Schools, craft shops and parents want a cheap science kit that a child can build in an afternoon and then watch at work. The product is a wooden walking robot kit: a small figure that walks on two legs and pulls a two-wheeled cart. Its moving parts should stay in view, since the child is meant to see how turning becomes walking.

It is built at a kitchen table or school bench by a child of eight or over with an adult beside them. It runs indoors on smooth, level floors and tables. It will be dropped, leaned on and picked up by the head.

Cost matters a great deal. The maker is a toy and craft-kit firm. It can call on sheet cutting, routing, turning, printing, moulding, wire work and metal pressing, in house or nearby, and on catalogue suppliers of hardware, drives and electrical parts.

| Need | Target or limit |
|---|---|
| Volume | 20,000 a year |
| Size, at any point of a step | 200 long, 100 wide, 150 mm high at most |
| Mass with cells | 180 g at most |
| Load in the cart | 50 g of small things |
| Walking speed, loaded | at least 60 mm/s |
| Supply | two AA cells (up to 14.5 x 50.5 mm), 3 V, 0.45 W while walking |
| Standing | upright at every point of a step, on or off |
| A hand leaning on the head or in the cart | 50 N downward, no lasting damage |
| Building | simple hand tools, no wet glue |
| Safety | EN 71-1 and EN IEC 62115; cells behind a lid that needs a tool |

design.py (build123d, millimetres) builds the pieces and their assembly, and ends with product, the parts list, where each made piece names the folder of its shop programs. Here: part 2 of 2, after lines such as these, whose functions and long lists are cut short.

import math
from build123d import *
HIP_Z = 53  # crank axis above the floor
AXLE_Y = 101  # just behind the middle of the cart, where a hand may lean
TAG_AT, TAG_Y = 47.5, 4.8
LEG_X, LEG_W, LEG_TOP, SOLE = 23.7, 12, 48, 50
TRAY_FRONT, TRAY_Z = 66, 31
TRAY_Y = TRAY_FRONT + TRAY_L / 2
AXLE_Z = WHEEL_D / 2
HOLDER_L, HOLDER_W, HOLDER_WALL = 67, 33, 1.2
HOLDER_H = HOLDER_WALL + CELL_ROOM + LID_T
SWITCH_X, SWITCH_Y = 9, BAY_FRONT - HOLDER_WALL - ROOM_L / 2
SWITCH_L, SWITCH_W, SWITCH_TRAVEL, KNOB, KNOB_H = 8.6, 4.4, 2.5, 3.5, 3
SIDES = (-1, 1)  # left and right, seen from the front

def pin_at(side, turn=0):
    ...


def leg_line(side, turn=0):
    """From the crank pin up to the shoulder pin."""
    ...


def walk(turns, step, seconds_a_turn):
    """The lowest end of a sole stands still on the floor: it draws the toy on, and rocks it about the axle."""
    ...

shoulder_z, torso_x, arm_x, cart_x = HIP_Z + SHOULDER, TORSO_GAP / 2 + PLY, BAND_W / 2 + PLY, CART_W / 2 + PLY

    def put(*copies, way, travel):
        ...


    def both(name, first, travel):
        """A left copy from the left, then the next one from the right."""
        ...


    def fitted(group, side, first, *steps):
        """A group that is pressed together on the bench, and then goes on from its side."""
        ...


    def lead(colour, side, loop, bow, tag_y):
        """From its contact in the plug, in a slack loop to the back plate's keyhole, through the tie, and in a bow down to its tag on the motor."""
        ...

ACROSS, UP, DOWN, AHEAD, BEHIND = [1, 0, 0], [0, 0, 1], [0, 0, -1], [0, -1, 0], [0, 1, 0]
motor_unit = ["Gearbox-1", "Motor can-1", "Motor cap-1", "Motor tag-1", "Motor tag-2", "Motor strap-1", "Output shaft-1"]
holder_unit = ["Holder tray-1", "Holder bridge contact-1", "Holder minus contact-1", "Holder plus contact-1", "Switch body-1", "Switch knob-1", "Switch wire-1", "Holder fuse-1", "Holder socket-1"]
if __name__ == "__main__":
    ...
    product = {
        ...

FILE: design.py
        "joints": [
            {"name": "crank", "type": "hinge", "on": "frame", "moves": "cranks", "at": [0, 0, HIP_Z], "axis": ACROSS},
            {"name": "left hip", "type": "hinge", "on": "cranks", "moves": "left leg", "at": pin_at(-1), "axis": ACROSS},
            {"name": "right hip", "type": "hinge", "on": "cranks", "moves": "right leg", "at": pin_at(1), "axis": ACROSS},
            {"name": "axle", "type": "hinge", "on": "frame", "moves": "wheels", "at": [0, AXLE_Y, AXLE_Z], "axis": ACROSS},
            {"name": "switch", "type": "slide", "on": "frame", "moves": "knob", "at": [SWITCH_X, TRAY_Y + SWITCH_Y, TRAY_Z + HOLDER_H], "axis": ACROSS, "range": [0, SWITCH_TRAVEL],
             "holds_by": ["Switch knob-1", "Switch body-1"]},
        ],
        "stops": [{"joint": "switch", "at": end, "between": ["Switch knob-1", "Holder tray-1"]} for end in (0, SWITCH_TRAVEL)],
        "loops": [{"between": [name, "frame"], "type": "slot", "at": [side * LEG_X, 0, shoulder_z], "axis": ACROSS, "along": leg_line(side)}
                  for side, name in zip(SIDES, ("left leg", "right leg"))],
        # At 3 V the 1:48 unit turns at 90 rpm and stalls at 0.04 N m, half of what it gives at 6 V.
        "drives": [{"joint": "crank", "by": ["Gearbox-1", "Output shaft-1"], "rated": 0.01, "peak": 0.04, "speed": 540, "brake": False}],
        "tools": [{"on": "Cart floor-1", "at": [0, TRAY_Y, TRAY_Z], "payload_kg": 0.05}],  # small things beside the closed battery box
        # Both wheels are fast on the axle and only follow: the feet draw the toy on, 60 mm for each turn of the crank
        "rolls": {"along": AHEAD, "wheels": [["axle", "Wheel-1"]]},
        # It is no free rocker: at each step the crank lifts the figure 4 mm, which tilts the whole toy about the axle
        "rocks": {"axis": ACROSS, "centre": [0, AXLE_Y, AXLE_Z], "range": [-2.4, 0]},
        "balances": True,  # it walks, but stands on a foot and both wheels without power or control
        # One rail: 3 V from two AA cells in series, 0.15 A running and 0.5 A stalled, on leads of 0.14 mm2.
        # Plus contact, fuse, slide switch, socket, plug, red lead, motor, black lead, plug, socket, minus contact. The switch is the stop; there is no driver, brake or sensor.
        # Cells, contacts and switch are shut in the box, whose lid is screwed. The fuse cuts off a short in the leads; the stalled motor takes 0.5 A, which the fuse holds.
        # The tie stops against the back plate, and keeps a pull off the motor's tags.
        "cables": [
            lead("red", 1, [[2.5, 53, 52], [12, 50, 79], [21, 46, 89.5], [31, 36, 97], [28, 26, 99], [20, 22, 99], [12, 22, 103], [9.5, 20.5, 110.5]], [9.5, -2, 110], -TAG_Y),
            lead("black", -1, [[0, 52, 51], [14, 36, 74], [23.5, 26, 88], [24, 21, 95], [20, 18.5, 97.5], [12, 19, 101.5], [9.5, 19, 109]], [11, 3.5, 108.5], TAG_Y),
        ],
        "order": [
            {"put": motor_unit},  # it comes with its leads and their plug on
            {"put": ["Cable tie-1"], "in_place": "tied"},
            *both("Torso side", 1, 25),
            put("Body plate-1", way=AHEAD, travel=15),
            put("Back plate-1", way=BEHIND, travel=15),  # four plates now shut the gearbox in; the leads snap into their keyhole from the side
            *[step for n, side in enumerate(SIDES, 1) for step in fitted(f"crank {n}", side, f"Crank disc-{n}", put(f"Crank pin-{n}", way=[side, 0, 0], travel=10))],
            *both("Tapping screw", 1, 15),
            *[step for n, side in enumerate(SIDES, 1) for step in fitted(
                f"limbs {n}", side, f"Arm-{n}",
                put(f"Shoulder pin-{n}", way=[-side, 0, 0], travel=12),  # up to its flange
                put(f"Collar-{n + 2}", way=[side, 0, 0], travel=10),  # home against the arm
                *fitted(f"leg {n}", -side, f"Leg-{n}", put(f"Foot-{n}", way=-leg_line(side), travel=10)),
                put(f"Collar-{n + 6}", way=[-side, 0, 0], travel=12))],  # against a slip of card, which leaves the leg its play
            *both("Collar", 1, 10),  # likewise
            {"group": "tray", "steps": [
                {"put": ["Cart floor-1"]},
                put("Front wall-1", way=AHEAD, travel=10),
                put("Rear wall-1", way=BEHIND, travel=10),
                put(*holder_unit, way=UP, travel=20),
                put("Holder screw-1", "Holder screw-2", way=UP, travel=25),
                put("Holder washer-1", "Holder washer-2", way=DOWN, travel=15),
                put("Holder nut-1", "Holder nut-2", way=DOWN, travel=15)]},
            put("@tray", way=BEHIND, travel=10),  # onto the arms' tenons
            *both("Cart side", 1, 10),
            put("Tapping screw-3", "Tapping screw-4", way=[-1, 0, 0], travel=12),
            put("Tapping screw-5", "Tapping screw-6", way=ACROSS, travel=12),
            put("Axle-1", way=ACROSS, travel=85),
            *both("Collar", 5, 12),
            *both("Wheel", 1, 10),  # home on the axle's ends; they push the collars to their places
            put("Head top-1", way=UP, travel=10),
            *[put(f"Eye card-{n}", f"Eye dome-{n}", f"Eye pupil-{n}", way=AHEAD, travel=10) for n in (1, 2)],
            put("Motor plug-1", "Plug contact-1", "Plug contact-2", way=AHEAD, travel=10),
            put("Cell-1", "Cell-2", way=UP, travel=25),
            put("Holder lid-1", way=BEHIND, travel=HOLDER_L),
            put("Tapping screw-7", way=UP, travel=12),
        ],
        "show": [
            {"move": {"switch": SWITCH_TRAVEL}, "seconds": 1},
            *walk(turns=5, step=30, seconds_a_turn=0.75),
            {"move": {"switch": 0}, "seconds": 1},
        ],
        "carries": [{"on": ["Cart floor-1"], "newtons": 0.5}],
        "spec": {"grams": 135, "volts": 3, "watts": 0.45,
                 "loads": [{"on": piece, "newtons": 50, "way": DOWN} for piece in ("Head top-1", "Cart floor-1")]},  # a hand that leans on it
    }
